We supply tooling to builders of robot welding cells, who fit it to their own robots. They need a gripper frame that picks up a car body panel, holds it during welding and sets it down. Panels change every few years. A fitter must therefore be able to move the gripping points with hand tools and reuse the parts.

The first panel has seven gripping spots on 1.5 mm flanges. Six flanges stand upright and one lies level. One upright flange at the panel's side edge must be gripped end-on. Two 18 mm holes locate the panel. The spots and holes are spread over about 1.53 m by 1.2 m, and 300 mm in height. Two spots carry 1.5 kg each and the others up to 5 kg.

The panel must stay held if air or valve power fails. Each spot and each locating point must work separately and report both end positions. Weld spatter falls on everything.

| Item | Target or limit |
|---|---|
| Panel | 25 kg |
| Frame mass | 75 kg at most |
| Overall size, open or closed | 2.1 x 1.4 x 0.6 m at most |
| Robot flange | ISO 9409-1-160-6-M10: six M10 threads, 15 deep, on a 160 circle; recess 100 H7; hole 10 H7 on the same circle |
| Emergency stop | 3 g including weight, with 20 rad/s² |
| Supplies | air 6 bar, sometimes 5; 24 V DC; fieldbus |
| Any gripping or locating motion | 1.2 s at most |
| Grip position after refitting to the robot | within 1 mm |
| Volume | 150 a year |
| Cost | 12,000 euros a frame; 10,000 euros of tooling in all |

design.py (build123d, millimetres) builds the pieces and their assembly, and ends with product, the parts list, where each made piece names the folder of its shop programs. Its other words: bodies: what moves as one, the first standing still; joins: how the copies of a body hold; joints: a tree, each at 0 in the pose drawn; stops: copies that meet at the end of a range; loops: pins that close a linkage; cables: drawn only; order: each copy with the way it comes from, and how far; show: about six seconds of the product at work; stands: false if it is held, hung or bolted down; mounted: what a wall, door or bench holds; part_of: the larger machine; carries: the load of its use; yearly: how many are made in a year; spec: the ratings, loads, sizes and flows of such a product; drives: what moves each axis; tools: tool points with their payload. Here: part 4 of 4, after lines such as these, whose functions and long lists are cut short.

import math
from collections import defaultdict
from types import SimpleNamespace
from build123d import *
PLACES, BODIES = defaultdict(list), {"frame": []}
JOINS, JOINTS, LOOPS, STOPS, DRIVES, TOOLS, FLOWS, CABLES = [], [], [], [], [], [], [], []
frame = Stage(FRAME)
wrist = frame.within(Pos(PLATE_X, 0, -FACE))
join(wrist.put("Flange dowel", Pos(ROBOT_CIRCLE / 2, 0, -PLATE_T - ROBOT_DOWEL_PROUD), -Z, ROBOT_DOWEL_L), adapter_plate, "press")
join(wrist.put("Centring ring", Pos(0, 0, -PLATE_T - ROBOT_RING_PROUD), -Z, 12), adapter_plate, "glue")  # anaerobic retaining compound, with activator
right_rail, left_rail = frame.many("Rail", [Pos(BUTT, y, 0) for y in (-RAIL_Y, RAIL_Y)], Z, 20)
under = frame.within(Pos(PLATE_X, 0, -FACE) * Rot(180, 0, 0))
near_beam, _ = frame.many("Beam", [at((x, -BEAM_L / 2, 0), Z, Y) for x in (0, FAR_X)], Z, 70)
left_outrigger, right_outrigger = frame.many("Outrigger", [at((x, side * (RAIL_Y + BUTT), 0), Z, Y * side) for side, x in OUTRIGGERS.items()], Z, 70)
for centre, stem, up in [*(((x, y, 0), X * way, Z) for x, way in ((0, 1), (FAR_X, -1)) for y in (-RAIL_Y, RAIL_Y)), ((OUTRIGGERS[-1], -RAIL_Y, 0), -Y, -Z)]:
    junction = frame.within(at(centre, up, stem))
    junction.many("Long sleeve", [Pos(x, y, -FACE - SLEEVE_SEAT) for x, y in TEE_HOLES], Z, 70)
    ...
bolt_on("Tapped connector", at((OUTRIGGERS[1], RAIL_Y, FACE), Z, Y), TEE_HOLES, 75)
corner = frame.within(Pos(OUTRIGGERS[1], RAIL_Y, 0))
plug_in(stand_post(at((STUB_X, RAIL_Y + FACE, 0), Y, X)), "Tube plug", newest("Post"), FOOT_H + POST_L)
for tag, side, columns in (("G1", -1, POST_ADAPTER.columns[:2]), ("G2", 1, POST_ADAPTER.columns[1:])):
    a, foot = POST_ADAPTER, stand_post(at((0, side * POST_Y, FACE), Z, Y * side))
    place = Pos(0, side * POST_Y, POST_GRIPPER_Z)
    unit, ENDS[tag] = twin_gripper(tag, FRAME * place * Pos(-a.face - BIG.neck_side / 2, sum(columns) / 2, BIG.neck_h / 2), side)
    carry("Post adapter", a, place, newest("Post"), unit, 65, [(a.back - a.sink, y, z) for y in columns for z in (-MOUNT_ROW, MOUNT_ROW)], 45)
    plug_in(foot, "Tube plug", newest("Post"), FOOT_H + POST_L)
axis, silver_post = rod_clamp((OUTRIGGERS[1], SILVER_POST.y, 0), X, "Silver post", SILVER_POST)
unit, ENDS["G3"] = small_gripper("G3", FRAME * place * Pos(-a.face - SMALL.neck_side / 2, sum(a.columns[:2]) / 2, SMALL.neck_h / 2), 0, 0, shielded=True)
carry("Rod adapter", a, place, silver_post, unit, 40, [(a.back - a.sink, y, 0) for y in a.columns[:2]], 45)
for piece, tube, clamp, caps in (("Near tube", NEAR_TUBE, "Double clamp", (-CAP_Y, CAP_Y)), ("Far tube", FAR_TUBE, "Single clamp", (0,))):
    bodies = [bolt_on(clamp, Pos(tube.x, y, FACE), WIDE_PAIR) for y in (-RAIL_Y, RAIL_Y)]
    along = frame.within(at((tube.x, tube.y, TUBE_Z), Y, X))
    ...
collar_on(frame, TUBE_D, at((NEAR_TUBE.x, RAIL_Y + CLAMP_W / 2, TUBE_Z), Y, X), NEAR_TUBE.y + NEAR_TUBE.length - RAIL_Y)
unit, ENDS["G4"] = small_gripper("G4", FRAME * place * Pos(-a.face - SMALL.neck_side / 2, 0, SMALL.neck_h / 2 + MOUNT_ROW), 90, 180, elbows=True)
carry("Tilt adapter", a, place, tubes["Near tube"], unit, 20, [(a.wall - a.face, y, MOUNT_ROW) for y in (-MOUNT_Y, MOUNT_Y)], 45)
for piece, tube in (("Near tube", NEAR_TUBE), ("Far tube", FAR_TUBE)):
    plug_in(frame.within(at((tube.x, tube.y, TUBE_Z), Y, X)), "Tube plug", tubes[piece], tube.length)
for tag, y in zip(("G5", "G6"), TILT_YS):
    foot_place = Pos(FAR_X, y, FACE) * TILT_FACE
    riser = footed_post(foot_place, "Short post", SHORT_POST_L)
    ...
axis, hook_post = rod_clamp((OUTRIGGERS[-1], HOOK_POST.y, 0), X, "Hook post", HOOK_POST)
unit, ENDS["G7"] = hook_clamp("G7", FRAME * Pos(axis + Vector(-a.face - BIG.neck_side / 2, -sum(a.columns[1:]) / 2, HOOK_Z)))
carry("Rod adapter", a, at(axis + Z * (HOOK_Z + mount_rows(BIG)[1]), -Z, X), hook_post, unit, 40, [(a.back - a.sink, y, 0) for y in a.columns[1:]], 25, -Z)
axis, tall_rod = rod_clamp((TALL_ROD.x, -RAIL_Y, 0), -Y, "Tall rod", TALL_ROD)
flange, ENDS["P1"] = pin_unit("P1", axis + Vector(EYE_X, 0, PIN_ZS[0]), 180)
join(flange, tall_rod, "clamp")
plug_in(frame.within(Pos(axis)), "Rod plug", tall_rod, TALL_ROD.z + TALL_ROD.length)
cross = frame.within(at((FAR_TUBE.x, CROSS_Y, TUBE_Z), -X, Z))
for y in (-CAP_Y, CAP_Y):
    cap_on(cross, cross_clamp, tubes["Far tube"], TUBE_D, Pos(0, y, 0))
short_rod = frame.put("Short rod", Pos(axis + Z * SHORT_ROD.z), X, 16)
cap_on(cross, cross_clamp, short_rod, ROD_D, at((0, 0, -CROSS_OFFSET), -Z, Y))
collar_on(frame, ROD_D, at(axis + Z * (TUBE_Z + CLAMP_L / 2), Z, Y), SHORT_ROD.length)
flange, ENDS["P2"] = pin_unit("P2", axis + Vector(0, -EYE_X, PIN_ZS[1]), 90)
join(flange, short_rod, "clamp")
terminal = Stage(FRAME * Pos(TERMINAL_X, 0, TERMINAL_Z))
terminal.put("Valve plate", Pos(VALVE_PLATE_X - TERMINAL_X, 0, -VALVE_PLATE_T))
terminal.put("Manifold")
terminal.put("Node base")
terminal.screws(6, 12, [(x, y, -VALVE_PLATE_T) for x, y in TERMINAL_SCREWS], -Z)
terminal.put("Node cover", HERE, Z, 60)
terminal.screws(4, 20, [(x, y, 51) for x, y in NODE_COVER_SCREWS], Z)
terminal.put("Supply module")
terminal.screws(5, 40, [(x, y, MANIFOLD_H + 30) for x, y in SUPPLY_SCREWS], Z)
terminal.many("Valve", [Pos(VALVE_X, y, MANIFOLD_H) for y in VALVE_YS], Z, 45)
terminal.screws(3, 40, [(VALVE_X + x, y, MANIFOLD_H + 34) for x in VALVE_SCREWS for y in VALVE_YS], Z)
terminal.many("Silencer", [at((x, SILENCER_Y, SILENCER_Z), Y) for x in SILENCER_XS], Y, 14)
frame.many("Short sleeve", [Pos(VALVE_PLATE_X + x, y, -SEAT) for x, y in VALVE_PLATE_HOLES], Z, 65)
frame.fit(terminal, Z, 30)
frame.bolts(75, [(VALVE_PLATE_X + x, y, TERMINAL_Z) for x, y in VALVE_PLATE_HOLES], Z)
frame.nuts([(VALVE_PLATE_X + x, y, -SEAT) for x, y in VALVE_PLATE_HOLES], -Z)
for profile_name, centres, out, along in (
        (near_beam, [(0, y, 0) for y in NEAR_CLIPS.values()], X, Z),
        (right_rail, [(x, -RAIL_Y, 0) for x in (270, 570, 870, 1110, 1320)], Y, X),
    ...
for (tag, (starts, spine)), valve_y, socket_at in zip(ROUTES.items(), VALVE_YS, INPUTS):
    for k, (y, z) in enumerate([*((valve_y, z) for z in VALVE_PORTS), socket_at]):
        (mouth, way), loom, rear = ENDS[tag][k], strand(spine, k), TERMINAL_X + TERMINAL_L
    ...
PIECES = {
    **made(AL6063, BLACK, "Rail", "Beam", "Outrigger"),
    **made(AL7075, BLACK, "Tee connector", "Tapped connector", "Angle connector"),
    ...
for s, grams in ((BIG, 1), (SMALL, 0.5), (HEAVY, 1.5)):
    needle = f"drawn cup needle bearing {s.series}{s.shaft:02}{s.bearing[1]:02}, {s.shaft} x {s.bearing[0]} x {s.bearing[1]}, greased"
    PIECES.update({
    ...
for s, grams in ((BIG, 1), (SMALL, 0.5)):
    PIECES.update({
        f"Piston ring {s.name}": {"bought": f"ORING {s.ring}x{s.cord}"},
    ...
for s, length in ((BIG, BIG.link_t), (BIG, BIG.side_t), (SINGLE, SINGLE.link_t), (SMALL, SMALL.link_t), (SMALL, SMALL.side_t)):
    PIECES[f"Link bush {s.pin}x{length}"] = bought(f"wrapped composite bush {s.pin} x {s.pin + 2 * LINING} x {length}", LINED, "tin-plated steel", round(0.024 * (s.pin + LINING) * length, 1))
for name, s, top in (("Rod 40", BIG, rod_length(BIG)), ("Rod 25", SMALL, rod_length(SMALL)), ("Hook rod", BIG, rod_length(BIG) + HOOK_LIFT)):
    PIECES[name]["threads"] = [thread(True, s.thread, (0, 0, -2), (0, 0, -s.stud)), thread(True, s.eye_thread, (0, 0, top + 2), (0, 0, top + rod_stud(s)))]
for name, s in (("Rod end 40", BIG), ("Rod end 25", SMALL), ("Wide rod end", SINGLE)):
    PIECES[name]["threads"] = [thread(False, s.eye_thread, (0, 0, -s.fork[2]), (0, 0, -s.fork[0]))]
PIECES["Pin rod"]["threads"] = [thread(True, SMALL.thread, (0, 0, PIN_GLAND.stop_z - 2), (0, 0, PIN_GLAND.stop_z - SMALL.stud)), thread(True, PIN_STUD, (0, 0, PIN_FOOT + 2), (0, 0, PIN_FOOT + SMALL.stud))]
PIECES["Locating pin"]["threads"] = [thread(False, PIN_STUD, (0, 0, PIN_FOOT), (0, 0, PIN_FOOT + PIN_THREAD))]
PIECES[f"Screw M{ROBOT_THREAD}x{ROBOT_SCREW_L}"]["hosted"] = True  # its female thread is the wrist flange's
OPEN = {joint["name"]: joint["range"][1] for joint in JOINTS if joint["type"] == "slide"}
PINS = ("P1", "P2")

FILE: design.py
product = {
    "name": "Modular gripper frame for car body panels",
    "yearly": 150,
    "pieces": PIECES,
    "bodies": BODIES,
    "joins": JOINS,
    "joints": JOINTS,
    "loops": LOOPS,
    "stops": STOPS,
    "drives": DRIVES,
    "tools": TOOLS,
    # Air, 6 bar from the robot's wrist: supply module with its shut-off valve, manifold, one bistable 5/2 valve and two 4 mm hoses for each of G1 to G7, P1 and P2; exhaust through the two silencers.
    # 24 V logic, 0.6 A from the robot's wrist: bus node and inputs; one lead 4 x 0.34 mm2 to each actuator's two switches (1 supply, 2 closed, 3 zero volts, 4 open), 32 mA each.
    # In G1, G2, G5, G6 and G7 the lead ends at the cassette's plug, and the sensor board feeds the two inductive switches; G3, G4, P1 and P2 have a magnetic switch on the lead.
    # 24 V valves, 0.4 A, switched by the cell's stop circuit: the spools then stay where they are and the toggles stay locked, so the panel is held.
    "cables": CABLES,
    "order": frame.steps,
    "show": [
        {"move": OPEN, "seconds": 1.5},
        {"move": {tag: 0 for tag in PINS}, "seconds": 0.8},
        {"move": {tag: 0 for tag in OPEN if tag not in PINS}, "seconds": 1.5},
        {"move": OPEN, "seconds": 1.2},
        {"move": {tag: 0 for tag in OPEN}, "seconds": 1.2},
    ],
    "carries": [{"on": [t["on"] for t in TOOLS], "newtons": 250}],  # a body side's inner panel
    "stands": False,
    "mounted": ["Adapter plate-1"],
    "part_of": "industrial robot",
    "spec": {
        "grams": 58000,
        "volts": 24,
        "flows": FLOWS,
        "loads": [{"in": barrel, "bar": 6} for barrel in ("Barrel 40-1", "Barrel 25-1", "Round barrel-1", "Pin body-1")],
        "mates": [["Adapter plate-1", "PCD 160"]],
    },
}
